We want our own 200 W AC servo motor with a holding brake and a built-in encoder, to go with the drives we sell to builders of small machines. Many of them hang a vertical axis on it, so the load must stay put when power fails. Plan on 20,000 a year, made under contract and about 90 dollars each ex works. The plant is a small-motor maker. Final assembly is by hand with no soldering there, and it can't run large tools with moving side cores.

Our drive gives 200 V three-phase, 2.1 A rated and 6.5 A peak. I need 0.637 Nm rated and 1.91 Nm peak, 3000 rpm rated and 5000 top, with cogging under 2 percent of rated torque. The drive reads 8192 counts a turn over RS-485 and supplies 5 V. The brake runs on 24 V, must still open at 10 percent under that, and may take 8 W. It must hold 0.8 Nm and let the shaft rock no more than a degree either way. Customers put belts on these: 245 N across the shaft, 25 mm out from the flange, and 74 N along it either way.

It has to drop into existing machines: 60 mm square flange, 50 h7 pilot 3 mm high, four 5.5 mm holes on a 70 mm circle, shaft 14 h6 and 30 mm long with a 5 x 5 x 20 key and an M5 thread in the end. Stay within the 60 mm square and 150 mm behind the flange face. Only the lead exits may rise above the top, by 15 mm at most. Leads are about 300 mm long and end in M23 connectors, six-pin power and 17-way signal. Keep it under 1.8 kg with leads. It should be IP55 except at the shaft, and run at rated load in 40 °C air on a 250 x 250 x 6 mm aluminium plate without the winding passing 130 °C.

The designer's answer:

**What the ratings ask of the magnets**

The drive fixes the current, so the motor must give at least 0.637 / 2.1 = 0.30 Nm per amp. I take eight poles of NdFeB, 2.5 mm thick, on a 26 mm rotor in a 27 mm bore. With a remanence of 1.3 T the gap sees about 1.3 x 2.5 / 3.0 = 1.08 T. Taken as the peak of a sine wave, that is 0.19 mWb a pole over a 27 mm core. Twelve teeth with 60 turns each put 240 turns in series per phase, which works out at about 0.33 Nm/A. With cold magnets that is 0.69 Nm at 2.1 A and, if the teeth didn't saturate, 2.1 Nm at 6.5 A.

Ferrite magnets are cheaper, but at 0.4 T they need a core more than three times as long, about 88 mm. The body would then be near 200 mm, against a limit of 150.

Eight poles and twelve slots cog every 15 degrees. I split the magnets into two rows that stand 7.5 degrees apart, so that the rows largely cancel. Each row sits on a sintered core of its own. The two cores are alike, the second turned over, so one tool makes both. At 5000 rpm each 1.9 g magnet pulls outward with only about 6 N. Adhesive and a 0.15 mm glass band hold it.

**Where the brake goes**

The brake can stand behind the rear bearing or between the bearings. Behind it, the encoder disc would hang more than 40 mm past the bearing, with friction dust beside it. I put the brake between the bearings. The disc then sits about 10 mm behind the rear bearing, and a sealed bearing parts it from the dust. The price is a brake that can't be serviced without taking the motor apart.

The belt pull settles the bearings. They are 91.7 mm apart, so 245 N at 25 mm out loads the front one with 245 x 124.2 / 91.7 = 332 N and the rear one with 87 N. A 6202 and a 6000 take these. The rear one, rated at 4.6 kN, works harder, as it also bears 174 N of preload and thrust. Its equivalent load of about 320 N gives some 16 000 hours at 3000 rpm; the brief sets no life, so you must say if that is enough. The C45 shaft sees about 28 MPa in bending at its keyed 14 mm rotor seat. Notches may treble that to 84, against about 250 in rotating bending. Even taken as 12 mm thick throughout, it bows about 0.02 mm, against 0.35 mm of running clearance.

The rear bearing is clamped and locates the shaft. The front one slides against a 100 N wave washer, which is more than the 74 N of thrust, so at the washer's nominal height the encoder's gap stays put.

**A brake that fails safe**

A permanent-magnet brake has less play, but its coil must cancel the magnet within a window of voltage, and this supply sags. I choose springs. Six of 14.7 N press an armature on a phenolic disc with two faces. At a mean radius of 15.5 mm and a friction of 0.35 they hold 88 x 2 x 0.35 x 0.0155 = 0.95 Nm.

The coil has 89 ohms and takes 24² / 89 = 6.5 W. Its body is pressed from pure iron powder, because turning a 19 mm deep groove in bar would waste metal and time that the price doesn't allow. Collars ground to the measured disc and armature set the gap to 0.15 mm.

The disc floats on a 19 mm square hub with 0.05 mm of play a side. That is 0.4 degrees of rock, and the armature on its collars adds 0.16.

**Five short housings in a row**

One deep casting would hold everything, but a 1.8 degree core draft over 90 mm costs 2.8 mm a side, and the 54 mm stator in a 60 mm square leaves a 3 mm wall. I divide the body into a front shield, frame, middle plate, brake housing and encoder cover. Four are A380 die castings from open-and-shut dies, and their side windows are milled. The frame is a 6063 extrusion: it needs no draft, carries heat better and comes with its tie-screw holes. Four M3 x 90 screws pull the first four together, and four M3 x 35 hold the cover.

The 54 bonded laminations are shrunk into the frame, never under its nominal bore. Warmed by 75 K, aluminium outgrows steel by about 11e-6 x 54 x 75 = 0.045 mm, which can use up the fit. Epoxy on the rim therefore keeps the core fast and passes its heat.

**Winding without hand-joined wires**

A core in separate teeth packs more copper, but adds joints and handling. A one-piece core with 2.4 mm slot mouths can be needle-wound, and this serves the price. A moulded wedge then shuts each mouth and parts the two phases. Coil ends go to 24 moulded-in pins, and a round circuit board joins them in star. These joints are soldered on the stator, before final assembly.

**Reading 8192 counts beside a solenoid**

A magnetic sensor would be cheaper, but it needs screening from a brake coil that switches just in front of it. I use a 2048-line glass disc, read in quadrature. It turns 0.2 mm from its mask, and a shim sets that gap. A brass hub carries the disc, and a horn on the hub lies on the shaft's flat. Two dowels place the board on a cast carrier. On the board's rear a microcontroller keeps the count, at up to 5000 / 60 x 8192 = 683 000 steps a second, and a line driver sends it over RS-485. Both run on the drive's 5 V.

The lamp is fed through a flexible strip. If this were soldered to the board, it could be done only on the motor, where soldering is barred. Its 2.5 mm wide end therefore passes a 3 mm sleeve in the carrier and a slot in the board, and plugs into a small socket on the rear.

**Keeping water out and leads in**

Each of the four housing joints has a 1 mm O-ring, squeezed by a fifth, and liquid gasket on its face. The power lead enters under a moulded cover with a rubber gasket and bush. Its phases and brake wires end in keyed plugs that drop through windows to their sockets. Earth has its own screw on a bare seat on the frame. The encoder lead has a second cover and passes its plug through a 9.4 x 5 mm slot. Crimped ferrules take pull and twist.

**Order of assembly**

The brake and rear bearing go into their housing first, then the rotor from the front. Middle plate and frame slide over the magnets while a centre holds the shaft's tip. Front bearing, shield and tie screws follow, then the encoder with its lead, and last the power lead. The encoder cover comes 40 mm off before its plug must be drawn.

**Check against the brief**

The model that follows doesn't yet have the changes I call for below: a longer core with a closer tolerance on its rim, a stronger wave washer, slightly smaller housings and a flat way out for the encoder lead. These hold up its release.

- **Torque and current:** met only cold, 0.69 Nm against 0.637. NdFeB loses about 0.11 percent per kelvin, so at 100 °C some 0.63 Nm is left, and 1.96 Nm of peak against 1.91, before saturation of the teeth. The core must be longer, for which the body has 14 mm to spare; peak torque is then to be tested.
- **Speed:** to be tested. At 5000 rpm the winding makes about 100 V between lines, well under 200.
- **Cogging:** to be tested; I estimate 1 percent.
- **Shaft loads:** met in strength. Thrust isn't settled: hot and at the worst stack I estimate 78 N of preload, only just above 74, and with the shaft down the rotor's weight takes about 3 N of that. The wave washer must be stronger, which will cost the rear bearing some of its life.
- **Brake torque:** not shown yet. It is 0.95 Nm with a friction of 0.35, but 0.8 Nm needs at least 0.30, or 0.33 with springs a tenth weak. The lining's friction is to be tested; if it is lower, the springs and coil must be stronger.
- **Brake power and rock:** met, 6.5 W against 8 and under 0.6 degrees against 1.
- **Opening at 21.6 V:** to be tested. I expect about 200 N of pull when new, and enough up to a worn gap of 0.25 mm.
- **Counts and link:** counts met, 4 x 2048 = 8192. The board carries a counter and a line driver for the RS-485 link at 5 V; the link is to be tested with the drive.
- **Size:** met for the body's length, 136 mm against 150, and the lead covers, which rise at most 11.8 mm against 15. The 60 mm square is just missed: the bare body fills it, and paint and a 0.1 mm label on top come on that, so the housings must be drawn smaller by as much. Missed also by the encoder lead, which leaves upward and needs more than 15 mm for its bend. Its cover must let it out flat along the top, as the power lead's does, and will be longer for it, so the approval label behind it must move to a side. How its bush then seals, and how the plug still gets through, has to be worked out.
- **Flange, shaft and connectors:** met, with leads of about 300 mm. The shaft steps up to 14.9 mm 0.5 mm behind the flange face, in the 2 mm before the bearing. A step 3.5 mm in front of the face would leave only 26.5 of the 30 mm at 14 h6.
- **Mass:** met, 1.6 kg against 1.8.
- **IP55:** to be tested. Two housing seams run under the power gasket and rely on liquid gasket.
- **Winding temperature:** to be tested. I estimate a 126 °C hot spot, which leaves little margin. This must be worked out anew with the longer core, which needs less current.
- **Plant limits:** met. The large dies have no side cores, and final assembly needs no soldering, as the lamp's strip plugs into the encoder board.
- **Price:** not costed; quotes for 20,000 a year must show the 90 dollars before release. The extruded frame, pressed iron parts, shared rotor core and one-piece stator serve it.

Some weak spots stay open. The 0.88 mm web between each tie hole and the frame's bore may yield slightly, once, on the tightest cores, so the core's tolerance must be narrowed; the screw heads leave no room to move the holes out. The leads bend tightly where they leave their covers; this must be checked against the cables' least bend radius. The shaft key is held only by its keyway until the customer's hub shuts it in. A bare shaft could throw it, so the key is packed loose, to be fitted with the hub. It is tight in its keyway and must be pressed in, as hammer blows would harm the bearings and the glass disc. Please ask your customers whether they can press it in.

design.py (build123d, millimetres) builds the pieces and their assembly, and ends with product, the parts list, where each made piece names the folder of its shop programs. Its other words: bodies: what moves as one, the first standing still; joins: how the copies of a body hold; joints: a tree, each at 0 in the pose drawn; after: joints that move first; stops: copies that meet at the end of a range; springs: their two ends; cables: drawn only; order: each copy with the way it comes from, and how far; show: about six seconds of the product at work; stands: false if it is held, hung or bolted down; mounted: what a wall, door or bench holds; in_place: wound, tied or threaded where it sits; carries: the load of its use; yearly: how many are made in a year; spec: the ratings, loads, sizes and flows of such a product; drives: what moves each axis; tools: tool points with their payload; tolerances: datums, sizes and fits that matter, by piece. Part 1 of 3:

FILE: design.py
"""200 W AC servo motor with holding brake and optical encoder, 60 mm flange."""

from functools import cache
from math import cos, radians, sin, tan

from build123d import *


# Round pieces are built along their own z, which is the motor's axis, with their y upward.
# A size that ends in _AT is a distance behind the flange face.

# Flange and housings
SQUARE, FLANGE_T, FLANGE_R = 60, 6, 4
HEIGHT = SQUARE / 2  # of the axis above the table
PILOT_D, PILOT_H, PILOT_RIM = 50, 3, 1.2  # the usual 60 mm servo flange: pilot 50 h7
MOUNT_CIRCLE, MOUNT_HOLE = 70, 5.5  # four M5 screws
FLAT, LEDGE, HOLLOW_R, EDGE_R = 18, 20, 6, 1.5  # half widths of the top and side flats, and the corners between them
FRAME_AT, MIDDLE_AT, HOUSING_AT, COVER_AT, BODY_L = 12, 58, 63, 102.5, 136
FRAME_L, MIDDLE_L = MIDDLE_AT - FRAME_AT, HOUSING_AT - MIDDLE_AT
HOUSING_L, COVER_L = COVER_AT - HOUSING_AT, BODY_L - COVER_AT
NOSE_D, NOSE_H, NOSE_GROOVE_D, RECESS_DEPTH, SHAFT_HOLE = 35, 2, 30.5, 1, 16.5  # raised middle of the pilot's recess
NOTCH_X, NOTCH_Y, NOTCH_DEPTH, NOTCH_R = 22.5, 12.4, 6, 3  # for the heads of the cover screws
STOCK, DRAFT, CORE_DRAFT, LEAD_IN = 0.5, 0.6, 3, 0.3  # of the die castings
BORE, COVER_BORE, FRAME_LAND, SPIGOT_BORE = 54, 52, 52.5, 49
SPIGOT_L, SOCKET_L, FIT_PLAY = 3.2, 3.6, 0.03
CORD, GROOVE_FROM, GROOVE_W, GROOVE_DEPTH = 1, 0.9, 1.3, 0.8  # O-rings, squeezed by a fifth
TIE_X, TIE_Y, TIE_HOLE, TIE_L, TIE_SINK_D, TIE_SINK = 14, 26, 3.3, 90, 5.7, 6  # four M3 tie screws
LOBE_X, LOBE_Y, COVER_HOLE, COVER_SCREW_L = 26, 16, 3.6, 35  # cover screws and dowels
TIE_THREAD, COVER_THREAD, TIE_SHANK, TIE_ROLLED = 6.5, 8.5, 2.68, 12
DOWEL_D, DOWEL_PRESS, DOWEL_SLIP, DOWEL_OUT, DOWEL_HOLE, FRONT_DOWEL_L, MIDDLE_DOWEL_L = 3, 2.98, 3.1, 3.5, 5, 8, 12
WEB_FROM, WEB_T, WEB_HOLE, PAD_L = 1.5, 2, 28, 4.5  # of the middle plate, which goes on over the rotor
EARTH_AT, EARTH_Y, EARTH_SPOT_D, EARTH_WASHER_T, LUG_ANGLE = 53, 5.4, 6.4, 0.4, -35  # on the frame, under the lead cover
LUG_T, LUG_L, LUG_BARREL_D = 0.6, 9, 2.2
PIN_D, PIN_PRESS, PIN_DRILL, SPOT_DEPTH = 2.5, 2.48, 2.3, 0.2  # the small dowels of stator and encoder board, and the spot faces

# Shaft and bearings
SHAFT_D, SHAFT_OUT, SHAFT_STEP_AT, TIP_TAP, TIP_THREAD = 14, 30, 0.5, 5, 8
KEY_W, KEY_L, KEYWAY_DEPTH, KEY_ANGLE = 5, 20, 3, -45
FRONT_BEARING, FRONT_BEARING_AT, WAVE_GAP = (15, 35, 11), 2, 1.5  # 6202, sealed; it floats
WAVE_BORE, WAVE_D, WAVE_T = 28, 34.5, 0.5  # the wave washer that preloads both bearings
REAR_BEARING, LIP_BORE = (10, 26, 8), 22  # 6000, sealed; it locates the shaft
FLOOR_AT, NIP = 103, 0.2  # the face that carries the encoder; the bearing stands proud of it, so that the retainer clamps it
CLIP_AT = FLOOR_AT + NIP
REAR_BEARING_AT = CLIP_AT - REAR_BEARING[2]
COLLAR_D, NECK_D, BRAKE_NECK_D, STUB_D, STUB_AT, SHAFT_END_AT, STUB_THREAD = 19, 13.5, 11.8, 8, 107, 114, 8.5
TIP_CENTRE_D, STUB_CENTRE_D = 6.5, 5.3  # 60 degree centres outside the threads, after DIN 332 D; the keyway limits the first
SHAFT_FLAT, SHAFT_FLAT_AT = 4.2, 105  # it clocks the encoder hub
BEARING_GRIP, CORE_GRIP, HUB_GRIP = 0.01, 0.015, 0.015  # interference of the press fits
FRONT_SEAT_PLAY, REAR_SEAT_PLAY, KEY_GRIP = 0.02, 0.01, 0.02  # bearing bores G6 and H6, keyways P9
CLIP_GROOVE_D, CLIP_GROOVE_W = 9.6, 1.1  # DIN 471 for a 10 mm shaft
RETAINER_D, RETAINER_T, RETAINER_CIRCLE, RETAINER_HOLE, RETAINER_THREAD = 38, 1.5, 32, 2.7, 5.5

# Stator: 12 slots, 60 turns a coil, four coils in series, in star: 0.33 N m/A and 2.0 ohms a phase
SLOTS, SHEET, SHEETS, CORE_AT, STATOR_BORE, STATOR_GRIP = 12, 0.5, 54, 19.2, 27, 0.08
CORE_L, SLOT_PITCH = SHEET * SHEETS, 360 / SLOTS
TOOTH_W, TOOTH_TIP, TOOTH_ROOT, SLOT_MOUTH, SLOT_R = 4, 14.6, 23.6, 2.4, 0.4  # tip and root from the axis
STATOR_PIN_AT, STATOR_PIN_L, RIM_GROOVE_W, RIM_GROOVE_DEPTH = 36, 4, PIN_D + 0.1, 1.2  # a pin in the frame clocks the core
LINER_T, LINER_LIP, WEDGE_FROM, WEDGE_W, WEDGE_T, WEDGE_H = 0.2, 0.75, 15, 3.4, 1, 9
INSULATOR_T, INSULATOR_H, INSULATOR_BORE = 2.2, 5, 27.6  # its thickness is the creepage from wire to core
FRONT_INSULATOR_D, REAR_INSULATOR_D, FLANGE_WALL, OUTER_FLANGE_R, OUTER_FLANGE_W = 51.4, 52.4, 1.1, 24.75, 7.6
COIL_FROM, COIL_TO, END_TURNS, WIRE_D = 16, 23.1, (2.1, 2.5), 0.49
NEEDLE_LANE = 1.5  # left between the coils of a slot for the winding needle; the wedge then takes it
TERMINAL_U, TERMINAL_V, TERMINAL_D, TERMINAL_IN, WRAP_D = 24.7, 2.3, 0.6, 2.3, 1.4  # moulded-in pins for the coil ends
TERMINAL_BLOCK, RING_SEAT_W = (2.2, 6.8, 1.3), 2.2
RING_D, RING_BORE, RING_T, TAIL_HOLE = 52, 28, 1, 0.8  # connection ring
RING_AT = CORE_AT + CORE_L + INSULATOR_H
PHASES = {"U": 120, "V": 90, "W": 60}  # angle of its first tooth

# Rotor: 8 poles of surface magnets, in two rows that are turned by half a cogging period; about 1 percent of the rated torque is left
POLES, ROTOR_D, MAGNET_T, BAND_T, RIB_W, RIB_H, GLUE = 8, 26, 2.5, 0.15, 1.5, 1.2, 0.05
ROTOR_CORE_D, ROTOR_BORE, ROW_L, SKEW = ROTOR_D - 2 * MAGNET_T, 14, CORE_L / 2, 7.5
CORE_KEY, CORE_KEY_L, CORE_KEYWAY = 3, 20, 1.8
KEYWAY_R = 0.15  # in the keyways of the sintered cores and brake hub, which their press fits stretch

# Brake: 6 springs of 14.7 N on two faces at 15.5 mm hold 0.95 N m with a friction of 0.35, one and a half times the rated torque.
# With its coil at 120 C and on 21.6 V the magnet pulls 200 N across the new gap; it still beats the springs' 88 N across a gap worn to 0.25 mm.
BRAKE_D, BRAKE_BORE, BRAKE_BODY_L, BRAKE_CIRCLE, BRAKE_PILOT_L, BRAKE_PLAY = 48, 13, 22.5, 43, 2, 0.15
BRAKE_HOLE, BRAKE_SINK_D, BRAKE_SINK, BRAKE_SCREW_L, BRAKE_THREAD = 2.7, 4.7, 2.7, 12, 6.5  # three M2.5 from the rear
PLATE_T, PLATE_BORE, DISC_T, DISC_D, ARMATURE_T, BRAKE_GAP = 2, 30, 3.2, 36, 3, 0.15
DISC_AT = HOUSING_AT + PLATE_T
ARMATURE_AT = DISC_AT + DISC_T
BRAKE_BODY_AT = ARMATURE_AT + ARMATURE_T + BRAKE_GAP
BRAKE_SEAT_AT = BRAKE_BODY_AT + BRAKE_BODY_L
MOUNT_ANGLE, SPACER_ANGLE, CARRIER_ANGLE = 45, 30, 105  # first of three brake screws, collars, carrier screws
SPACER_D, SPACER_BORE, SPACER_L = 4, 2.2, BRAKE_BODY_AT - DISC_AT
SPACER_NOTCH, SINK_D, PLATE_SCREW_L, PLATE_THREAD = SPACER_D + 0.12, 4.5, 12, 4.5
POLE_D, COIL_ROOM_D, COIL_ROOM_L, BOBBIN_L, BOBBIN_T, WINDING_D = 25, 38, 19, 18, 0.9, 37
ARM_Y, ARM_W, ARM_T, ARM_L, ARM_NOTCH, BRAKE_TAIL_X = 18, 4.2, 1.2, 3.7, 7, 2.6  # the bobbin's arm carries the coil's socket
SPRINGS_N, SPRING_D, SPRING_WIRE, SPRING_COILS, SPRING_FREE, POCKET_D, POCKET_DEPTH = 6, 3, 0.5, 14, 15.2, 3.2, 10
HUB_SQUARE, HUB_D, HUB_BORE, HUB_L, HUB_PLAY, HUB_KEY, HUB_KEYWAY = 19, 24, 12, 8, 0.05, 4, 2.5
HUB_AT, HUB_CHAMFER, DISC_CHAMFER, PUNCH_FLAT = ARMATURE_AT - 0.5 - HUB_L, 0.5, 0.4, 0.15  # the chamfers lead the square into the disc
DISC_HOLE, DISC_HOLE_R = HUB_SQUARE + 2 * HUB_PLAY, 2  # milled, so that the disc floats with little backlash

# Encoder; heights are from FLOOR_AT
CARRIER_D, CARRIER_PLAY, CARRIER_BORE, CARRIER_H, DECK_T, DECK_HOLE, SHROUD_D, SHROUD_H = 48, 0.02, 38.8, 6.5, 1.5, 14, 38, 12
CARRIER_CIRCLE, CARRIER_THREAD, POST_CIRCLE, POST_D, POST_H, POST_THREAD = 43.2, 6.3, 42, 4.8, 14, 5.2
BOARD_PIN_ANGLE, BOARD_PIN_L, BOARD_PIN_IN, BOARD_PIN_HOLE = 15, 6, 4, PIN_D + 0.05  # two dowels locate board and mask
TRACK_R, LAMP_D, BEAM_D, LAMP_L, LAMP_BOSS_D, LAMP_BOSS_H = 12.5, 6.5, 6, 4.8, 9.4, 9.5  # the beam covers the whole mask
FLEX_R, FLEX_ANGLE, FLEX_HOLE = 16.8, 240, 4
CODE_D, CODE_BORE, CODE_T, CODE_FROM, CODE_GAP, MASK_T, SENSOR = 30, 12, 1, 10.5, 0.2, 0.3, 5
CODE_FLANGE_D, CODE_HUB_FROM, CODE_HUB_WEB, CODE_HUB_HOLE, HORN_L, HORN_PLAY, HUB_SCREW_L = 16, 4.4, 2, 3.2, 2.1, 0.05, 10
SHIM_BORE, SHIM_T = 4, 0.3  # chosen from 0.1 to 0.5 to set the gap between disc and mask
BOARD_D, BOARD_FLAT, BOARD_BORE, BOARD_T, SOCKET_Y, M2_HOLE = 49, 20.5, 8, 1.6, 16.5, 2.2
COUNTER, COUNTER_SIZE, DRIVER, DRIVER_SIZE = (10, -6), (5, 5, 0.9), (11, 4), (6, 5, 1.7)  # chips on the board's rear
STRIP_SLOT, STRIP_SOCKET, STRIP_MOUTH_R = (3.4, 1.2), (4, 5.5, 1.2), 13  # the lamp's strip, 2.5 wide, comes through the board and plugs in behind it

# Lead covers; heights of the power cover are from its rim
POWER_AT, POWER_L, POWER_W, POWER_WALL, POWER_DRAFT = 44.5, 28, 21, 1.5, 1
HUMP_L, HUMP_H, HUMP_TOP_W, HUMP_BEVEL, TAIL_H, RAMP_L, RAMP_W = 13, 10.6, 13, 2, 6.1, 10.5, 5
POWER_SCREW_AT, POWER_SCREW_Y, POWER_THREAD = MIDDLE_AT + MIDDLE_L / 2, 5.5, 5.2
POWER_LEAD_D, POWER_LEAD_H, BUSH_W, BUSH_OUT = 7, 4.5, 9.6, 0.8
BUSH_L, BUSH_FLANGE_W, BUSH_FLANGE_H, BUSH_SQUEEZE = 2.65, 12.6, 8.8, 0.25  # a fifth of the bush's wall
FERRULE_D, FERRULE_L, FERRULE_FLANGE = 8, 2.5, (16.4, 8.8, 1)  # crimped on the jacket; its flange takes pull, push and twist
GASKET_T, SQUEEZE, GASKET_RAIL, GASKET_EAR_D, GASKET_LIP = 1.6, 0.4, 1.8, 5.8, (7.5, 3)
POWER_RIM = SQUARE + GASKET_T - SQUEEZE
BOSS_D, LIMITER_D, LIMITER_SPOT_D = 5.3, 3.6, 4  # moulded-in steel sleeves take the screws' force past the plastic
HEEL_X, HEEL_Y, HEEL = 25.1, 6.5, (1.8, 1.2)  # two heels stand on the brake housing and keep the cover from tipping
WINDOW_AT, WINDOW_Y, WINDOW_L, WINDOW_W, PHASE_PITCH = 53.6, -2.5, 10, 3, 3.5  # the power plug's way through the frame
BRAKE_WINDOW_AT, BRAKE_WINDOW_L, BRAKE_PITCH = 69.2, 6, 2  # the brake plug's way through its housing
PLUG_W, PLUG_T, BRAKE_PLUG_W, PLUG_FROM, SOCKET_FROM, SOCKET_H, SOCKET_WALL = 9, 2, 5, 19.6, 18.6, 4.4, 0.35  # heights from the axis
SLEEVE_T, STRIP_SLEEVE_L = 0.5, 2  # it lines the way of the lamp's strip
SIGNAL_AT, SIGNAL_L, SIGNAL_W, SIGNAL_H, SIGNAL_R = 109.5, 11, 23.5, 10, 2
SIGNAL_SCREW_Y, SIGNAL_SEAT, SIGNAL_NOTCH, SIGNAL_LEAD_D = 8.5, 6.5, 5.6, 6
SIGNAL_SCREW_L, SIGNAL_THREAD = 10, 3.4  # blind holes, so that no water follows the screws in
WASHER_T, LOCK_T = 0.3, 0.5  # plain and spring washers, captive on the M2 screws
SIGNAL_SLOT, NECK_L, NECK_WALL = (9.4, 5), 4.2, 1.1  # the encoder's plug passes through this slot, and the bush's neck lines it
GLAND, GLAND_H, GLAND_SQUEEZE, CRIMP_FLATS, CRIMP_L = (12, 8), 4, 0.7, 7.4, 4.5  # pockets for the encoder lead's bush and ferrule

# Labels: where the middle lies, length, width
LABEL_T, LABEL_R = 0.1, 0.5
RATING_LABEL, APPROVAL_LABEL, SEAL_LABEL, SEAL_UP = (27.5, 21, 33), (126.5, 14, 27), (101.5, 20, 10), 5.5

# M23 x 1 cable couplers, measured from their mouths
SHELL_D, SHELL_BORE, SHELL_THREAD, SHELL_L, INSERT_FROM, PIN_FROM = 23, 20.6, 11, 17, 11, 3
SHELL_NECK, INSERT_END, JACKET_IN, PIN_GRIP = 19, 23, 14, 0.04
GRIP_D, GRIP_FLATS, GRIP_NUT_L, CAP_D = 26.5, 24, 14, 27
POWER_COUPLER_L, SIGNAL_COUPLER_L, POWER_FLATS, SIGNAL_FLATS = 57, 51, 100, 65  # lengths, and angles from flute to spanner flat
POWER_COUPLER, SIGNAL_COUPLER = (86.5, -74, 39, -100), (26, -69, 28, -25)  # mouth x and y, heading, roll


def lean(depth, angle):
    """How far a drafted wall moves over a depth."""
    return depth * tan(radians(angle))


def polar(r, angle):
    return r * cos(radians(angle)), r * sin(radians(angle))


def three(circle, angle):
    return [polar(circle / 2, angle + 120 * k) for k in range(3)]


def four(x, y):
    return [(x, y), (-x, y), (-x, -y), (x, -y)]


def outline(points, plane=Plane.XZ):
    """A face through (u, v) or (u, v, corner radius); on the default plane, half a section as (r, z)."""
    with BuildSketch(plane) as sketch:
        Polygon(*[p[:2] for p in points], align=None)
        for u, v, radius in (p for p in points if len(p) == 3):
            fillet(sketch.vertices().sort_by_distance((u, v, 0))[0], radius)
    return sketch.sketch


def body_section(z, inset=0):
    """The square with hollowed corners that all five housings share."""
    with BuildSketch(Plane.XY.offset(z)) as sketch:
        Rectangle(SQUARE - 2 * inset, 2 * (LEDGE - inset))
        Rectangle(2 * (FLAT - inset), SQUARE - 2 * inset)
        corners = sketch.vertices().sort_by_distance((0, 0, 0))
        fillet(corners[4:], EDGE_R - inset)
        fillet(sketch.vertices().sort_by_distance((0, 0, 0))[:4], HOLLOW_R + inset)
    return sketch.sketch


def blind_holes(points, z, way, d, depth, drill=None, drilled=0):
    """Holes from the face at z; with drill, tapped ones, whose core hole runs on to a point of 140 degrees."""
    tip, deep = (drill or d) / 2, drilled or depth
    steps = [(d / 2, depth), (tip, depth)] if drill else []
    half = [(0, 0), (d / 2, 0), *steps, (tip, deep), (0, deep + lean(tip, 20))]
    with BuildPart() as hole:
        revolve(outline([(r, z + way * h) for r, h in half]), Axis.Z)
    return [Pos(*p) * hole.part for p in points]


TAPS = {2: 0.4, 2.5: 0.45, 3: 0.5, 5: 0.8}  # metric coarse pitches


def drill_depth(size, thread):
    return thread + 2.5 * TAPS[size]


def tapped(points, z, way, size, thread):
    return blind_holes(points, z, way, size, thread, size - TAPS[size], drill_depth(size, thread))


def spigot(d, z, way):
    """From the seating face at z to the tip: a spigot with its O-ring groove and lead-in."""
    r, floor = (d - FIT_PLAY) / 2, d / 2 - GROOVE_DEPTH
    steps = [(r, 0), (r, GROOVE_FROM), (floor, GROOVE_FROM), (floor, GROOVE_FROM + GROOVE_W), (r, GROOVE_FROM + GROOVE_W),
             (r, SPIGOT_L - LEAD_IN), (r - LEAD_IN, SPIGOT_L)]
    return [(r, z + way * h) for r, h in steps]


def socket(d, z, way, depth=SOCKET_L):
    """From the face at z inward: the bore that takes a spigot, with a shallow lead-in for its O-ring."""
    return [(d / 2 + LEAD_IN, z), (d / 2, z + way * 2 * LEAD_IN), (d / 2, z + way * depth)]


def turned_off(profile, clear):
    """What the lathe takes between a profile and the plane at z = clear."""
    return outline([(profile[0][0], clear), *profile, (profile[-1][0], clear)])


RIM = 44  # a radius outside every housing
FLIP = Rot(180, 0, 0)
TIES, LOBES, DOWEL = four(TIE_X, TIE_Y), four(LOBE_X, LOBE_Y), (LOBE_X, -LOBE_Y)
MOUNTS = [polar(MOUNT_CIRCLE / 2, 45 + 90 * k) for k in range(4)]
ROOF = Plane.XZ.offset(-HEIGHT)  # the housings' top; its normal points down to the axis

# ---------------------------------------------------------------- housings

SEAT_R, SEAT_FLOOR, SEAT_END = (FRONT_BEARING[1] + FRONT_SEAT_PLAY) / 2, FRONT_BEARING_AT - WAVE_GAP, FRONT_BEARING_AT + FRONT_BEARING[2]
PILOT_R = (PILOT_D - 0.02) / 2
SHIELD_FRONT = [(PILOT_R - 3, -PILOT_H), (PILOT_R - LEAD_IN, -PILOT_H), (PILOT_R, LEAD_IN - PILOT_H), (PILOT_R, 0), (RIM, 0)]
SHIELD_REAR = [(RIM, FRAME_AT), *spigot(BORE, FRAME_AT, 1), (SPIGOT_BORE / 2 - 1, FRAME_AT + SPIGOT_L)]
SHIELD_BORE = [(SEAT_R + 0.5, SEAT_END), (SEAT_R, SEAT_END - 0.5), (SEAT_R, SEAT_FLOOR), (SHAFT_HOLE / 2, SEAT_FLOOR), (SHAFT_HOLE / 2, -PILOT_H)]


@cache
def cast_front_shield():
    lip, nose, groove = PILOT_D / 2 - PILOT_RIM, NOSE_D / 2, NOSE_GROOVE_D / 2
    pocket_floor, boss, slope = RECESS_DEPTH + 3, SEAT_R + 2.5, lean(11, CORE_DRAFT)
    top = FRAME_AT + SPIGOT_L + STOCK
    with BuildPart() as part:
        with BuildSketch(Plane.XY.offset(-STOCK)):
            RectangleRounded(SQUARE, SQUARE, FLANGE_R)
        extrude(amount=FLANGE_T + STOCK, taper=DRAFT)
        extrude(body_section(-STOCK), amount=FRAME_AT + 2 * STOCK, taper=DRAFT)
        revolve(outline([(0, 0), (PILOT_D / 2 + 0.7, 0), (PILOT_D / 2 + STOCK, -PILOT_H - STOCK), (0, -PILOT_H - STOCK)]), Axis.Z)
        revolve(outline([(0, FRAME_AT), (BORE / 2 + 0.7, FRAME_AT), (BORE / 2 + STOCK, top), (0, top)]), Axis.Z)
        # Recess in the pilot, with its raised middle and ring groove
        revolve(outline([(0, -4), (lip + 0.1, -4), (lip - 0.5, RECESS_DEPTH, 0.8), (nose + 2, RECESS_DEPTH, 0.8), (nose, -NOSE_H, 0.8),
                         (groove + 0.5, -NOSE_H), (groove + 0.2, 0.4 - NOSE_H), (groove - 0.2, 0.4 - NOSE_H), (groove - 0.5, -NOSE_H), (0, -NOSE_H)]),
                Axis.Z, mode=Mode.SUBTRACT)
        # Bearing boss and cored bore
        revolve(outline([(0, -NOSE_H), (SHAFT_HOLE / 2 - 0.7, -NOSE_H), (SHAFT_HOLE / 2 - 0.4, SEAT_FLOOR + STOCK), (SEAT_R - 0.3 - slope, SEAT_FLOOR + STOCK, 0.8),
                         (SEAT_R - 0.3, SEAT_END), (SPIGOT_BORE / 2 + 0.4, SEAT_END), (SPIGOT_BORE / 2 + 0.5, top), (0, top)]), Axis.Z, mode=Mode.SUBTRACT)
        # Six pockets between ribs
        pocket = outline([(boss, SEAT_END), (boss + slope, pocket_floor, 0.8), (SPIGOT_BORE / 2 + 0.4 - slope, pocket_floor, 0.8), (SPIGOT_BORE / 2 + 0.4, SEAT_END)])
        revolve(pocket, Axis.Z, mode=Mode.SUBTRACT)
        for k in range(6):
            across = Plane.YZ.rotated((0, 0, 60 * k)).offset(boss - 1)
            extrude(outline([(-1.5, pocket_floor - 0.5), (1.5, pocket_floor - 0.5), (1, FRAME_AT), (-1, FRAME_AT)], across), amount=6.5)
    return part.part


def make_front_shield():
    with BuildPart() as part:
        add(cast_front_shield())
        revolve(turned_off(SHIELD_FRONT, -5), Axis.Z, mode=Mode.SUBTRACT)
        revolve(turned_off(SHIELD_REAR, 17), Axis.Z, mode=Mode.SUBTRACT)
        revolve(outline([*SHIELD_BORE, (0, -PILOT_H), (0, SEAT_END)]), Axis.Z, mode=Mode.SUBTRACT)
        with Locations(*MOUNTS):
            Hole(MOUNT_HOLE / 2)
        add(tapped(TIES, FRAME_AT, -1, 3, TIE_THREAD), mode=Mode.SUBTRACT)
        add(blind_holes([DOWEL], FRAME_AT, -1, DOWEL_PRESS, DOWEL_HOLE, 2.8, DOWEL_HOLE + 1), mode=Mode.SUBTRACT)
    return part.part


FRAME_FRONT_BORE = [*socket(BORE, 0, 1), (FRAME_LAND / 2 - 0.5, SOCKET_L)]
FRAME_REAR_BORE = [*socket(BORE, FRAME_L, -1, MIDDLE_AT - CORE_AT), (FRAME_LAND / 2 - 0.5, CORE_AT - FRAME_AT)]
WINDOW, EARTH, STATOR_PIN = (WINDOW_Y, WINDOW_AT - FRAME_AT), (EARTH_Y, EARTH_AT - FRAME_AT), (0, STATOR_PIN_AT - FRAME_AT)


def frame_section():
    with BuildSketch() as sketch:
        add(body_section(0))
        Circle(FRAME_LAND / 2, mode=Mode.SUBTRACT)
        with Locations(*TIES):
            Circle(TIE_HOLE / 2, mode=Mode.SUBTRACT)
    return sketch.sketch


def make_frame():
    with BuildPart() as part:
        extrude(frame_section(), amount=FRAME_L)
        revolve(turned_off(FRAME_FRONT_BORE, -1), Axis.Z, mode=Mode.SUBTRACT)
        revolve(turned_off(FRAME_REAR_BORE, FRAME_L + 1), Axis.Z, mode=Mode.SUBTRACT)
        add(blind_holes([DOWEL], 0, 1, DOWEL_SLIP, DOWEL_HOLE) + blind_holes([DOWEL], FRAME_L, -1, DOWEL_SLIP, DOWEL_HOLE), mode=Mode.SUBTRACT)
        with BuildSketch(ROOF):  # the power plug's window, the earth screw's thread and the stator's pin
            with Locations(WINDOW):
                SlotOverall(WINDOW_L, WINDOW_W)
            with Locations(EARTH):
                Circle(3 / 2)
            with Locations(STATOR_PIN):
                Circle(PIN_PRESS / 2)
        extrude(amount=6, mode=Mode.SUBTRACT)
        with BuildSketch(ROOF):  # the earth lug's seat stays bare
            with Locations(EARTH):
                Circle(EARTH_SPOT_D / 2)
        extrude(amount=SPOT_DEPTH, mode=Mode.SUBTRACT)
    return part.part


MIDDLE_FRONT = [(RIM, 0), *spigot(BORE, 0, -1), (SPIGOT_BORE / 2 - 1, -SPIGOT_L)]
MIDDLE_REAR = [(RIM, MIDDLE_L), *spigot(BORE, MIDDLE_L, 1), (SPIGOT_BORE / 2 - 1, MIDDLE_L + SPIGOT_L)]
POWER_SCREWS = [(side * POWER_SCREW_Y, POWER_SCREW_AT - MIDDLE_AT) for side in (-1, 1)]


@cache
def cast_middle_plate():
    front, rear, inner = -SPIGOT_L - STOCK, MIDDLE_L + SPIGOT_L + STOCK, SPIGOT_BORE / 2 + 0.3
    web_end = WEB_FROM + WEB_T
    with BuildPart() as part:
        extrude(body_section(-STOCK), amount=MIDDLE_L + 2 * STOCK, taper=DRAFT)
        revolve(outline([(0, front), (BORE / 2 + STOCK, front), (BORE / 2 + 0.7, 0), (BORE / 2 + 0.7, MIDDLE_L), (BORE / 2 + STOCK, rear), (0, rear)]), Axis.Z)
        # The web stiffens the plate and screens the winding from the brake
        revolve(outline([(0, front), (inner + 0.2, front), (inner - 0.2, WEB_FROM, 0.8), (WEB_HOLE / 2, WEB_FROM), (WEB_HOLE / 2 + 0.2, web_end),
                         (inner - 0.2, web_end, 0.8), (inner + 0.2, rear), (0, rear)]), Axis.Z, mode=Mode.SUBTRACT)
        # Pads for the lead cover's screws
        for face, rise in ((WEB_FROM, -WEB_FROM), (web_end, PAD_L - web_end)):
            with BuildSketch(Plane.XY.offset(face - rise / 4)):
                with Locations((0, 23.5)):
                    RectangleRounded(2 * POWER_SCREW_Y + 5.5, 6, 1.5)
            extrude(amount=1.25 * rise, taper=2 * CORE_DRAFT)
    return part.part


def make_middle_plate():
    with BuildPart() as part:
        add(cast_middle_plate())
        revolve(turned_off(MIDDLE_FRONT, -5), Axis.Z, mode=Mode.SUBTRACT)
        revolve(turned_off(MIDDLE_REAR, 10), Axis.Z, mode=Mode.SUBTRACT)
        with Locations(*TIES):
            Hole(TIE_HOLE / 2)
        with Locations(DOWEL):
            Hole(DOWEL_PRESS / 2)
        add([ROOF * hole for hole in tapped(POWER_SCREWS, 0, 1, 2, POWER_THREAD)], mode=Mode.SUBTRACT)
        with BuildSketch(ROOF):  # level seats for the lead cover's sleeves
            with Locations(*POWER_SCREWS):
                Circle(LIMITER_SPOT_D / 2)
        extrude(amount=SPOT_DEPTH, mode=Mode.SUBTRACT)
    return part.part


SEAT, FLOOR = BRAKE_SEAT_AT - HOUSING_AT, FLOOR_AT - HOUSING_AT  # of the brake and of the encoder
LIP, REAR_R = REAR_BEARING_AT - HOUSING_AT, (REAR_BEARING[1] + REAR_SEAT_PLAY) / 2
HOUSING_FRONT = [(RIM, 0), (BORE / 2 - 2, 0)]
HOUSING_SOCKET = [*socket(BORE, 0, 1), (BORE / 2 - 1.5, SOCKET_L)]
BRAKE_PILOT_R, BRAKE_PILOT = (BRAKE_D + BRAKE_PLAY) / 2, SEAT - BRAKE_PILOT_L
HOUSING_SEAT = [(BRAKE_PILOT_R + 0.8, BRAKE_PILOT - 0.3), (BRAKE_PILOT_R, BRAKE_PILOT + 0.5), (BRAKE_PILOT_R, SEAT), (LIP_BORE / 2 - 1, SEAT)]
HOUSING_REAR = [(RIM, HOUSING_L), *spigot(COVER_BORE, HOUSING_L, 1), (CARRIER_D / 2 - 1, HOUSING_L + SPIGOT_L)]
HOUSING_BORE = [(CARRIER_D / 2 + LEAD_IN, HOUSING_L + SPIGOT_L), (CARRIER_D / 2, HOUSING_L + SPIGOT_L - LEAD_IN), (CARRIER_D / 2, FLOOR),
                (REAR_R + LEAD_IN, FLOOR), (REAR_R, FLOOR - LEAD_IN), (REAR_R, LIP), (LIP_BORE / 2, LIP), (LIP_BORE / 2, SEAT - 1)]
BRAKE_SCREWS, SPACERS = three(BRAKE_CIRCLE, MOUNT_ANGLE), three(BRAKE_CIRCLE, SPACER_ANGLE)
RETAINER_SCREWS, CARRIER_SCREWS, POSTS = three(RETAINER_CIRCLE, MOUNT_ANGLE), three(CARRIER_CIRCLE, CARRIER_ANGLE), three(POST_CIRCLE, MOUNT_ANGLE)


@cache
def cast_brake_housing():
    top, mouth = HOUSING_L + SPIGOT_L + STOCK, BORE / 2 - 0.4
    with BuildPart() as part:
        extrude(body_section(-STOCK), amount=HOUSING_L + 2 * STOCK, taper=DRAFT)
        revolve(outline([(0, HOUSING_L), (COVER_BORE / 2 + 0.7, HOUSING_L), (COVER_BORE / 2 + STOCK, top), (0, top)]), Axis.Z)
        # Room for the brake with its pilot, bearing bore and the encoder's floor
        revolve(outline([(0, -STOCK), (mouth, -STOCK), (mouth - lean(SEAT, 1.8), BRAKE_PILOT, 0.5), (BRAKE_PILOT_R - 0.4, BRAKE_PILOT),
                         (BRAKE_PILOT_R - 0.5, SEAT - STOCK), (LIP_BORE / 2 - 0.6, SEAT - STOCK),
                         (LIP_BORE / 2 - 0.4, LIP + STOCK), (REAR_R - 0.8, LIP + STOCK, 0.8), (REAR_R - 0.3, FLOOR + STOCK),
                         (CARRIER_D / 2 - 0.6, FLOOR + STOCK, 0.8), (CARRIER_D / 2 - 0.3, top), (0, top)]), Axis.Z, mode=Mode.SUBTRACT)
        # Pockets behind the brake, between six ribs that take the screws
        for k in range(6):
            with BuildSketch(Plane.XY.offset(BRAKE_PILOT - 1)) as pocket:
                Circle(mouth - lean(SEAT, 1.8) - 0.1)
                Circle(REAR_R + 2.4, mode=Mode.SUBTRACT)
                with Locations(Rot(0, 0, MOUNT_ANGLE + 30 + 60 * k)):
                    Polygon((5.6, 0), (35.6, -lean(30, 30)), (35.6, lean(30, 30)), align=None, mode=Mode.INTERSECT)
                fillet(pocket.vertices(), 1.5)
            extrude(amount=FLOOR - BRAKE_PILOT - 2, taper=CORE_DRAFT, mode=Mode.SUBTRACT)
    return part.part


def make_brake_housing():
    with BuildPart() as part:
        add(cast_brake_housing())
        for profile, clear in ((HOUSING_FRONT, -1), (HOUSING_SOCKET, -1), (HOUSING_SEAT, BRAKE_PILOT - 1), (HOUSING_REAR, 45)):
            revolve(turned_off(profile, clear), Axis.Z, mode=Mode.SUBTRACT)
        revolve(outline([*HOUSING_BORE, (0, SEAT - 1), (0, HOUSING_L + SPIGOT_L)]), Axis.Z, mode=Mode.SUBTRACT)
        with Locations(*[(*p, HOUSING_L) for p in TIES]):
            CounterBoreHole(TIE_HOLE / 2, TIE_SINK_D / 2, TIE_SINK)
        with Locations(*[(*p, FLOOR) for p in BRAKE_SCREWS]):
            CounterBoreHole(BRAKE_HOLE / 2, BRAKE_SINK_D / 2, BRAKE_SINK)
        add(tapped(LOBES, HOUSING_L, -1, 3, COVER_THREAD), mode=Mode.SUBTRACT)
        add(tapped(RETAINER_SCREWS, FLOOR, -1, 2.5, RETAINER_THREAD), mode=Mode.SUBTRACT)
        add(tapped(CARRIER_SCREWS, FLOOR, -1, 2, CARRIER_THREAD), mode=Mode.SUBTRACT)
        add(blind_holes([DOWEL], 0, 1, DOWEL_SLIP, DOWEL_HOLE), mode=Mode.SUBTRACT)
        with BuildSketch(ROOF):  # the brake plug's window
            with Locations((0, BRAKE_WINDOW_AT - HOUSING_AT)):
                SlotOverall(BRAKE_WINDOW_L, WINDOW_W)
        extrude(amount=5, mode=Mode.SUBTRACT)
    return part.part


COVER_FRONT = [(RIM, 0), (COVER_BORE / 2 - 2, 0)]
COVER_SOCKET = [*socket(COVER_BORE, 0, 1), (COVER_BORE / 2 - 1.5, SOCKET_L)]
SIGNAL_SCREWS = [(0, side * SIGNAL_SCREW_Y) for side in (-1, 1)]


def drafted_face(at, start=0):
    """The top face of brake housing and encoder cover, in a piece that starts at start; its x runs toward the rear."""
    drop = lean(at - HOUSING_AT + STOCK, DRAFT)
    return Plane((0, HEIGHT - drop, at - start), x_dir=(0, -sin(radians(DRAFT)), cos(radians(DRAFT))), z_dir=(0, cos(radians(DRAFT)), sin(radians(DRAFT))))


@cache
def cast_encoder_cover():
    mouth, floor = COVER_BORE / 2 - 0.3, COVER_L - 2.5
    with BuildPart() as part:
        extrude(body_section(-STOCK, lean(HOUSING_L, DRAFT)), amount=COVER_L + STOCK, taper=DRAFT)
        fillet(part.faces().sort_by(Axis.Z)[-1].edges(), 0.6)
        with BuildSketch(Plane.XY.offset(COVER_L - NOTCH_DEPTH)):
            with Locations(*four(NOTCH_X + 6, NOTCH_Y + 6)):
                RectangleRounded(12, 12, NOTCH_R)
        extrude(amount=NOTCH_DEPTH, taper=-2, mode=Mode.SUBTRACT)
        revolve(outline([(0, -STOCK), (mouth, -STOCK), (mouth - lean(floor, 1.8), floor, 1.5), (0, floor)]), Axis.Z, mode=Mode.SUBTRACT)
    return part.part


def make_encoder_cover():
    with BuildPart() as part:
        add(cast_encoder_cover())
        for profile in (COVER_FRONT, COVER_SOCKET):
            revolve(turned_off(profile, -1), Axis.Z, mode=Mode.SUBTRACT)
        with Locations(*LOBES):
            Hole(COVER_HOLE / 2)
        with BuildSketch(ROOF):
            with Locations((0, SIGNAL_AT - COVER_AT)):
                SlotOverall(*SIGNAL_SLOT)
        extrude(amount=7, mode=Mode.SUBTRACT)
        add([drafted_face(SIGNAL_AT, COVER_AT) * hole for hole in tapped(SIGNAL_SCREWS, 0, -1, 2, SIGNAL_THREAD)], mode=Mode.SUBTRACT)
    return part.part


TIE_HEAD_D, TIE_HEAD_H, TIE_KEY, TIE_KEY_DEPTH = 5.5, 3, 2.5, 1.5  # as ISO 4762 M3, longer than the stock sizes
TIE_HEAD = [(TIE_SHANK / 2, -0.2), (TIE_SHANK / 2 + 0.2, 0), (TIE_HEAD_D / 2, 0), (TIE_HEAD_D / 2, TIE_HEAD_H - 0.3), (TIE_HEAD_D / 2 - 0.3, TIE_HEAD_H), (0, TIE_HEAD_H)]


def make_tie_screw():
    with BuildPart() as part:
        revolve(outline([(0, -TIE_L), (1.5, -TIE_L), (1.5, TIE_ROLLED - TIE_L), (TIE_SHANK / 2, TIE_ROLLED - TIE_L), *TIE_HEAD]), Axis.Z)
        with BuildSketch(Plane.XY.offset(TIE_HEAD_H)):
            RegularPolygon(TIE_KEY / 2, 6, major_radius=False)
        extrude(amount=-TIE_KEY_DEPTH, mode=Mode.SUBTRACT)
    return part.part


# ---------------------------------------------------------------- lead covers and labels


def arch(width, height, plane):
    """An arch that stands on v = 0, its sides leaning in a little, with the power lead at its centre."""
    with BuildSketch(plane) as sketch:
        with BuildLine():
            ThreePointArc((width / 2, height), (0, height + width / 2), (-width / 2, height))
            Polyline((-width / 2, height), (-width / 2 - 0.3, 0), (width / 2 + 0.3, 0), (width / 2, height))
        make_face()
    return sketch.sketch


def hump(wall):
    """The power cover's body, or the room in it."""
    half, top = POWER_W / 2 - wall, HUMP_H - wall
    edge, slope = HUMP_TOP_W / 2 - wall / 4, HUMP_BEVEL / ((POWER_W - HUMP_TOP_W) / 2)
    with BuildPart() as part:
        with BuildSketch():
            with Locations((POWER_L / 2, 0)):
                RectangleRounded(POWER_L - 2 * wall, 2 * half, 0.8)
        extrude(amount=top, taper=POWER_DRAFT)
        extrude(outline([(-half - 1, 0), (half + 1, 0), (half + 1, top - slope * (half + 1 - edge)), (edge, top), (-edge, top),
                         (-half - 1, top - slope * (half + 1 - edge))], Plane.YZ), amount=POWER_L, dir=(1, 0, 0), mode=Mode.INTERSECT)
        step = [(HUMP_L - wall, top + 1), (HUMP_L - wall + 0.3, TAIL_H - wall), (POWER_L + 1, TAIL_H - wall), (POWER_L + 1, top + 1)]
        extrude(outline(step), amount=POWER_W, both=True, mode=Mode.SUBTRACT)
    return part.part


COVER_SCREWS, HEELS = [(POWER_SCREW_AT - POWER_AT, side * POWER_SCREW_Y) for side in (-1, 1)], [(HEEL_X, side * HEEL_Y) for side in (-1, 1)]
HEEL_H = POWER_RIM - SQUARE + lean(POWER_AT + HEEL_X - HOUSING_AT + STOCK, DRAFT)
LIMITER_L = POWER_RIM + TAIL_H - SQUARE + SPOT_DEPTH


def power_cover_room():
    """The hollow of the power cover, less its bosses and ribs."""
    ceiling = TAIL_H - POWER_WALL
    with BuildPart() as part:
        add(hump(POWER_WALL))
        with BuildSketch(Plane.XY.offset(ceiling)):
            with Locations(*COVER_SCREWS):
                Circle(BOSS_D / 2)
        extrude(amount=-ceiling, taper=POWER_DRAFT, mode=Mode.SUBTRACT)
        with BuildSketch(Plane.XY.offset(ceiling - 1)):  # the ramp is cored
            with Locations((HUMP_L + 0.5, 0)):
                Rectangle(7, 2.2)
        extrude(amount=3, taper=2)
        with BuildSketch():  # ribs before and behind the ferrule's flange, and over the heels
            for x, thick, reach in ((BUSH_L - 0.9, 1.5, BUSH_FLANGE_W / 2 + 0.2), (BUSH_L + FERRULE_FLANGE[2] + 0.6, 0.9, FERRULE_D / 2 + 0.6)):
                with Locations((x, reach + 3), (x, -reach - 3)):
                    Rectangle(thick, 6)
            with Locations(*[(x - HEEL[0] / 2, y) for x, y in HEELS]):
                Rectangle(3, HEEL[1], align=(Align.MIN, Align.CENTER))
        extrude(amount=HUMP_H, taper=-0.6, mode=Mode.SUBTRACT)
    return part.part


def make_power_lead_cover():
    with BuildPart() as part:
        add(hump(0))
        ramp = [(HUMP_L - 1, TAIL_H - 1), (HUMP_L - 1, HUMP_H - 0.5), (HUMP_L, HUMP_H - 0.5), (HUMP_L + RAMP_L, TAIL_H), (HUMP_L + RAMP_L, TAIL_H - 1)]
        with BuildPart(mode=Mode.ADD):
            extrude(outline(ramp), amount=RAMP_W, both=True)
            extrude(outline([(-RAMP_W / 2, TAIL_H - 1), (RAMP_W / 2, TAIL_H - 1), (RAMP_W / 2 - 0.3, HUMP_H), (0.3 - RAMP_W / 2, HUMP_H)], Plane.YZ),
                    amount=POWER_L, dir=(1, 0, 0), mode=Mode.INTERSECT)
        add(power_cover_room(), mode=Mode.SUBTRACT)
        extrude(arch(BUSH_W - 2 * BUSH_SQUEEZE, POWER_LEAD_H, Plane.YZ.offset(-1)), amount=POWER_WALL + 2, dir=(1, 0, 0), mode=Mode.SUBTRACT)
        with Locations(*COVER_SCREWS):
            Hole(LIMITER_D / 2)
        with BuildSketch():
            with Locations(*HEELS):
                Rectangle(*HEEL)
        extrude(amount=-HEEL_H)
    return part.part


def make_power_lead_bush():
    with BuildPart() as part:
        extrude(arch(BUSH_W, POWER_LEAD_H, Plane.XY.offset(-BUSH_OUT)), amount=BUSH_OUT + BUSH_L, dir=(0, 0, 1))
        with BuildSketch(Plane.XY.offset(POWER_WALL + 0.15)):
            Rectangle(BUSH_FLANGE_W, BUSH_FLANGE_H, align=(Align.CENTER, Align.MIN))
        extrude(amount=BUSH_L - POWER_WALL - 0.15)
        with Locations((0, POWER_LEAD_H)):
            Hole(POWER_LEAD_D / 2)
    return part.part


def make_cover_sleeve():
    return tube(LIMITER_D, M2_HOLE, LIMITER_L)


def make_lead_ferrule():
    width, height, thick = FERRULE_FLANGE
    with BuildPart() as part:
        with BuildSketch():
            RectangleRounded(width, height, 3)
        extrude(amount=thick)
        Cylinder(FERRULE_D / 2, FERRULE_L, align=(Align.CENTER, Align.CENTER, Align.MIN))
        Hole(POWER_LEAD_D / 2)
    return part.part


def make_power_gasket():
    """A frame with a sill under the bush, an ear round each screw's sleeve, and lips that keep its long rails under the cover's rim."""
    with BuildPart() as part:
        with BuildSketch():
            with Locations((POWER_L / 2, 0)):
                RectangleRounded(POWER_L, POWER_W, 0.8)
            with Locations((BUSH_L, 0)):
                RectangleRounded(POWER_L - BUSH_L - GASKET_RAIL, POWER_W - 2 * GASKET_RAIL, 0.5, align=(Align.MIN, Align.CENTER), mode=Mode.SUBTRACT)
            for x, y in COVER_SCREWS:
                with Locations(Pos(x, y) * Rot(0, 0, 90 if y > 0 else -90)):
                    Circle(GASKET_EAR_D / 2)
                    Rectangle(POWER_W / 2 - POWER_SCREW_Y - 1, GASKET_EAR_D, align=(Align.MIN, Align.CENTER))
                    Circle(LIMITER_D / 2, mode=Mode.SUBTRACT)
        extrude(amount=GASKET_T)
        with BuildSketch():
            with Locations(*[(POWER_L - GASKET_RAIL, side * (POWER_W / 2 - POWER_WALL - 0.55)) for side in (-1, 1)]):
                Rectangle(GASKET_LIP[0], 0.9, align=(Align.MAX, Align.CENTER))
        extrude(amount=GASKET_LIP[1])
    return part.part


SIGNAL_LIP = GLAND_H + CRIMP_L


def make_encoder_lead_cover():
    with BuildPart() as part:
        with BuildSketch():
            RectangleRounded(SIGNAL_L, SIGNAL_W, SIGNAL_R)
        extrude(amount=SIGNAL_H, taper=POWER_DRAFT)
        fillet(part.faces().sort_by(Axis.Z)[-1].edges(), 0.8)
        with BuildSketch(Plane.XY.offset(SIGNAL_SEAT)):
            with Locations(*[(0, side * (SIGNAL_SCREW_Y + 3)) for side in (-1, 1)]):
                SlotCenterToCenter(6, SIGNAL_NOTCH, rotation=90)
        extrude(amount=SIGNAL_H - SIGNAL_SEAT, taper=-2, mode=Mode.SUBTRACT)
        with BuildSketch():
            SlotOverall(*GLAND, rotation=90)
        extrude(amount=GLAND_H, taper=POWER_DRAFT, mode=Mode.SUBTRACT)
        with BuildSketch(Plane.XY.offset(GLAND_H)):  # the hexagon takes the lead's twist, and the lip over it the pull
            RegularPolygon(CRIMP_FLATS / 2 + 0.1, 6, major_radius=False, rotation=90)
        extrude(amount=CRIMP_L, taper=0.6, mode=Mode.SUBTRACT)
        with Locations((0, 0, SIGNAL_LIP)):
            Cone(SIGNAL_LEAD_D / 2 + 0.1, SIGNAL_LEAD_D / 2 + 0.2, SIGNAL_H - SIGNAL_LIP, align=(Align.CENTER, Align.CENTER, Align.MIN), mode=Mode.SUBTRACT)
        with Locations(*SIGNAL_SCREWS):
            Cone(M2_HOLE / 2 + 0.1, M2_HOLE / 2, SIGNAL_SEAT, align=(Align.CENTER, Align.CENTER, Align.MIN), mode=Mode.SUBTRACT)
        with Locations(*four(3.4, SIGNAL_SCREW_Y - 0.8)):  # cored out
            Cone(0.9, 0.8, SIGNAL_SEAT - 1.5, align=(Align.CENTER, Align.CENTER, Align.MIN), mode=Mode.SUBTRACT)
    return part.part


def make_encoder_lead_bush():
    """Longer than its pocket: the cover's screws squeeze it round the lead and onto the housing."""
    with BuildPart() as part:
        with BuildSketch():
            SlotOverall(*[size - 0.4 for size in GLAND], rotation=90)
            Circle(SIGNAL_LEAD_D / 2, mode=Mode.SUBTRACT)
        extrude(amount=GLAND_H + GLAND_SQUEEZE)
        with BuildSketch():
            SlotOverall(*[size - 0.1 for size in SIGNAL_SLOT], rotation=90)
            SlotOverall(SIGNAL_LEAD_D - 0.4, SIGNAL_SLOT[1] - 2 * NECK_WALL, rotation=90, mode=Mode.SUBTRACT)
        extrude(amount=-NECK_L)
    return part.part


def make_encoder_ferrule():
    with BuildPart() as part:
        with BuildSketch():
            RegularPolygon(CRIMP_FLATS / 2, 6, major_radius=False, rotation=90)
            Circle(SIGNAL_LEAD_D / 2, mode=Mode.SUBTRACT)
        extrude(amount=CRIMP_L)
    return part.part


def label(size):
    with BuildPart() as part:
        with BuildSketch():
            RectangleRounded(*size[1:], LABEL_R)
        extrude(amount=LABEL_T)
    return part.part


def make_rating_label():
    return label(RATING_LABEL)


def make_approval_label():
    return label(APPROVAL_LABEL)


def make_seal_label():
    return label(SEAL_LABEL)


# ---------------------------------------------------------------- stator

HALF_PITCH = SLOT_PITCH / 2

def beside(u, v):
    """A point u along a tooth and v off its middle, as seen from the slot that lies on the x axis, above that tooth."""
    return u * cos(radians(HALF_PITCH)) + v * sin(radians(HALF_PITCH)), v * cos(radians(HALF_PITCH)) - u * sin(radians(HALF_PITCH))


def mirrored(half):
    return half + [(p[0], -p[1], *p[2:]) for p in half[::-1] if abs(p[1]) > 1e-6]


SLOT_APEX = TOOTH_ROOT / cos(radians(HALF_PITCH))
TIP_END = beside(TOOTH_TIP, lean(TOOTH_TIP, HALF_PITCH) - SLOT_MOUTH / 2 / cos(radians(HALF_PITCH)))
SLOT = mirrored([(STATOR_BORE / 2 - 1, TIP_END[1]), (*TIP_END, 0.25), (*beside(TOOTH_TIP, TOOTH_W / 2), 0.25),
                 (*beside(TOOTH_ROOT, TOOTH_W / 2), SLOT_R), (SLOT_APEX, 0, SLOT_R)])
STATOR_D = BORE + STATOR_GRIP


def slotted_disc(outer, bore):
    """The section of core and insulators, with a tooth on each axis."""
    with BuildSketch() as sketch:
        Circle(outer / 2)
        Circle(bore / 2, mode=Mode.SUBTRACT)
        with PolarLocations(0, SLOTS, HALF_PITCH):
            add(outline(SLOT, Plane.XY), mode=Mode.SUBTRACT)
    return sketch.sketch


def stator_rim():
    with BuildSketch() as sketch:
        Circle(STATOR_D / 2)
        with Locations((0, STATOR_D / 2)):
            RectangleRounded(RIM_GROOVE_W, 2 * RIM_GROOVE_DEPTH, 0.25, mode=Mode.SUBTRACT)
    return sketch.sketch


@cache
def make_lamination():
    with BuildPart() as part:
        with BuildSketch():
            add(slotted_disc(STATOR_D + 2, STATOR_BORE))
            add(stator_rim(), mode=Mode.INTERSECT)
        extrude(amount=SHEET)
    return part.part


FLANGE_H = INSULATOR_H - INSULATOR_T
TERMINALS = [(TERMINAL_U, side * TERMINAL_V) for side in (1, -1)]  # of the tooth along x: the coil's start and its end
TERMINAL_FROM = INSULATOR_T + TERMINAL_BLOCK[2] - TERMINAL_IN


def insulator(d):
    """It covers one end of the core; a flange on each tooth keeps the coil out of the bore."""
    with BuildPart() as part:
        extrude(slotted_disc(d, INSULATOR_BORE), amount=INSULATOR_T)
        with BuildSketch(Plane.XY.offset(INSULATOR_T)):
            with PolarLocations(COIL_FROM, SLOTS):
                Rectangle(FLANGE_WALL, TOOTH_W, align=(Align.MAX, Align.CENTER))
        extrude(amount=FLANGE_H, taper=POWER_DRAFT)
    return part.part


def make_end_insulator():
    with BuildPart() as part:
        add(insulator(FRONT_INSULATOR_D))
        with BuildSketch(Plane.XY.offset(INSULATOR_T)):  # outer flanges, which stand inside the front shield's spigot
            with PolarLocations(TOOTH_ROOT, SLOTS):
                Rectangle(2, OUTER_FLANGE_W, align=(Align.MIN, Align.CENTER))
            Circle(OUTER_FLANGE_R, mode=Mode.INTERSECT)
        extrude(amount=FLANGE_H)
    return part.part


def make_terminal_insulator():
    depth, width, height = TERMINAL_BLOCK
    with BuildPart() as part:
        add(insulator(REAR_INSULATOR_D))
        for across, rise in ((width, height), (RING_SEAT_W, FLANGE_H)):  # a block for each coil's two pins, and the ring's seat between them
            with BuildSketch(Plane.XY.offset(INSULATOR_T)):
                with PolarLocations(TOOTH_ROOT, SLOTS):
                    Rectangle(depth, across, align=(Align.MIN, Align.CENTER))
            extrude(amount=rise)
        with BuildSketch(Plane.XY.offset(TERMINAL_FROM)):
            with PolarLocations(0, SLOTS), Locations(*TERMINALS):
                Circle(TERMINAL_D / 2)
        extrude(amount=TERMINAL_IN, mode=Mode.SUBTRACT)
    return part.part


def make_terminal_pin():
    with BuildPart() as part:
        Cylinder(TERMINAL_D / 2, INSULATOR_H + RING_T - TERMINAL_FROM, align=(Align.CENTER, Align.CENTER, Align.MIN))
    return part.part


LINER_L = CORE_L + 2 * INSULATOR_T


def liner_side(inset, radius):
    """The paper's outer or inner face, round one slot; its lips cover the tooth tips."""
    return mirrored([beside(TOOTH_TIP + inset, TOOTH_W / 2 + LINER_LIP), (*beside(TOOTH_TIP + inset, TOOTH_W / 2 + inset), 0.3 - inset),
                     (*beside(TOOTH_ROOT - inset, TOOTH_W / 2 + inset), radius), ((TOOTH_ROOT - inset) / cos(radians(HALF_PITCH)), 0, radius)])


def make_slot_liner():
    with BuildPart() as part:
        extrude(outline(liner_side(0, SLOT_R) + liner_side(LINER_T, SLOT_R - LINER_T)[::-1], Plane.XY), amount=LINER_L, dir=(0, 0, 1))
    return part.part


def make_slot_wedge():
    """Its bar shuts the slot's mouth behind the liner's lips, and its web parts the slot's two phases."""
    with BuildPart() as part:
        with BuildSketch():
            RectangleRounded(LINER_L, WEDGE_W, 0.8)
        extrude(amount=WEDGE_T)
        with BuildSketch(Plane.XY.offset(WEDGE_T)):
            RectangleRounded(LINER_L, WEDGE_T, 0.4)
        extrude(amount=WEDGE_H - WEDGE_T, taper=0.6)
    return part.part


def make_coil():
    """On the tooth along x, about the middle of the core, with its two ends wrapped round their pins."""
    eye_w, wrap_at = TOOTH_W + 2 * LINER_T, LINER_L / 2 + TERMINAL_BLOCK[2] + WIRE_D
    with BuildPart() as part:
        for u, end in zip((COIL_FROM, COIL_TO), END_TURNS):
            side = lean(u, HALF_PITCH) - NEEDLE_LANE / 2 / cos(radians(HALF_PITCH)) - eye_w / 2
            with BuildSketch(Plane.YZ.offset(u)):
                RectangleRounded(eye_w + 2 * side, LINER_L + 2 * end, side)
        loft(ruled=True)
        Box(2 * TOOTH_ROOT, eye_w, LINER_L, mode=Mode.SUBTRACT)
        with BuildSketch(Plane.YZ.offset(COIL_TO - 1)):
            with Locations(*[(v, wrap_at) for _, v in TERMINALS]):
                Circle(WIRE_D / 2)
        extrude(amount=TERMINAL_U - COIL_TO + 1)
        with Locations(*[(*p, wrap_at) for p in TERMINALS]):
            Cylinder(WRAP_D / 2, 2 * WIRE_D)
            Cylinder(TERMINAL_D / 2, 2 * WIRE_D, mode=Mode.SUBTRACT)
    return part.part


def teeth_of(phase):
    return [PHASES[phase] - 90 * k for k in range(4)]


def make_connection_ring():
    with BuildPart() as part:
        with BuildSketch():
            Circle(RING_D / 2)
            Circle(RING_BORE / 2, mode=Mode.SUBTRACT)
            with PolarLocations(0, SLOTS), Locations(*TERMINALS):
                Circle(TAIL_HOLE / 2, mode=Mode.SUBTRACT)
        extrude(amount=RING_T)
    return part.part


def make_plug(width):
    """It stands on z = 0 and reaches to the housings' top, where a finger can push it home; the cut corner is its key."""
    with BuildPart() as part:
        with BuildSketch() as sketch:
            Rectangle(width, PLUG_T)
            chamfer(sketch.vertices().sort_by_distance((width, PLUG_T, 0))[0], 0.8)
            fillet([v for v in sketch.vertices() if v.X < 0 or v.Y < 0], 0.3)
        extrude(amount=HEIGHT - PLUG_FROM)
    return part.part


def make_socket(width):
    with BuildPart() as part:
        Box(width + 1.2, PLUG_T + 2 * SOCKET_WALL + 0.1, SOCKET_H, align=(Align.CENTER, Align.CENTER, Align.MIN))
        with BuildSketch(Plane.XY.offset(PLUG_FROM - SOCKET_FROM)) as sketch:
            Rectangle(width + 0.1, PLUG_T + 0.1)
            chamfer(sketch.vertices().sort_by_distance((width, PLUG_T, 0))[0], 0.8)
        extrude(amount=SOCKET_H, mode=Mode.SUBTRACT)
    return part.part


# ---------------------------------------------------------------- rotor

# Diameter and end of each step, from the tip
SHAFT_STEPS = [(SHAFT_D - 0.005, SHAFT_STEP_AT), (FRONT_BEARING[0] - 0.1, FRONT_BEARING_AT - 0.5), (FRONT_BEARING[0] + BEARING_GRIP, SEAT_END), (COLLAR_D, CORE_AT),
               (ROTOR_BORE + CORE_GRIP, CORE_AT + CORE_L + 0.5), (NECK_D, HUB_AT), (HUB_BORE + HUB_GRIP, HUB_AT + HUB_L + 1), (BRAKE_NECK_D, REAR_BEARING_AT),
               (REAR_BEARING[0] + BEARING_GRIP, CLIP_AT), (REAR_BEARING[0] - 0.05, STUB_AT), (STUB_D - 0.01, SHAFT_END_AT)]
KEYWAY_END = KEY_L + 0.5 - SHAFT_OUT  # where its round end begins


def shaft_profile():
    """From the tip to the encoder's end; each step has a lead-in on the side from which its part is pushed on."""
    points, start = [], -SHAFT_OUT
    for k, (d, end) in enumerate(SHAFT_STEPS):
        r = d / 2
        before, after = SHAFT_STEPS[k - 1][0] / 2 if k else 0, SHAFT_STEPS[k + 1][0] / 2 if k + 1 < len(SHAFT_STEPS) else 0
        rise, fall = min(LEAD_IN, r - before), min(LEAD_IN, r - after) * (end != REAR_BEARING_AT and end != CLIP_AT)
        points += [(r - rise, start), (r, start + LEAD_IN)] if rise > 0 else [(r, start)]
        points += [(r, end - LEAD_IN), (r - fall, end)] if fall > 0 else [(r, end)]
        start = end
    return [p for k, p in enumerate(points) if not k or Vector(p) != Vector(points[k - 1])]


def make_shaft():
    with BuildPart() as part:
        revolve(outline([(0, -SHAFT_OUT), *shaft_profile(), (0, SHAFT_END_AT)]), Axis.Z)
        revolve(outline([(CLIP_GROOVE_D / 2, CLIP_AT), (6, CLIP_AT), (6, CLIP_AT + CLIP_GROOVE_W), (CLIP_GROOVE_D / 2, CLIP_AT + CLIP_GROOVE_W)]), Axis.Z, mode=Mode.SUBTRACT)
        add(tapped([(0, 0)], -SHAFT_OUT, 1, TIP_TAP, TIP_THREAD) + tapped([(0, 0)], SHAFT_END_AT, -1, 3, STUB_THREAD), mode=Mode.SUBTRACT)
        for d, end, way in ((TIP_CENTRE_D, -SHAFT_OUT, 1), (STUB_CENTRE_D, SHAFT_END_AT, -1)):
            revolve(outline([(0, end), (d / 2, end), (0, end + way * lean(d / 2, 60))]), Axis.Z, mode=Mode.SUBTRACT)
        with Locations((SHAFT_FLAT, 0, SHAFT_FLAT_AT)):
            Box(2, 10, STUB_AT - SHAFT_FLAT_AT, align=(Align.MIN, Align.CENTER, Align.MIN), mode=Mode.SUBTRACT)
        for width, floor, a, b in KEYWAYS:
            with BuildSketch(Plane.YZ.offset(floor)):
                with Locations((0, (a + b) / 2)):
                    SlotCenterToCenter(b - a, width, rotation=90)
            extrude(amount=width, mode=Mode.SUBTRACT)
    return part.part


CORE_KEY_AT = CORE_AT + ROW_L - CORE_KEY_L / 2
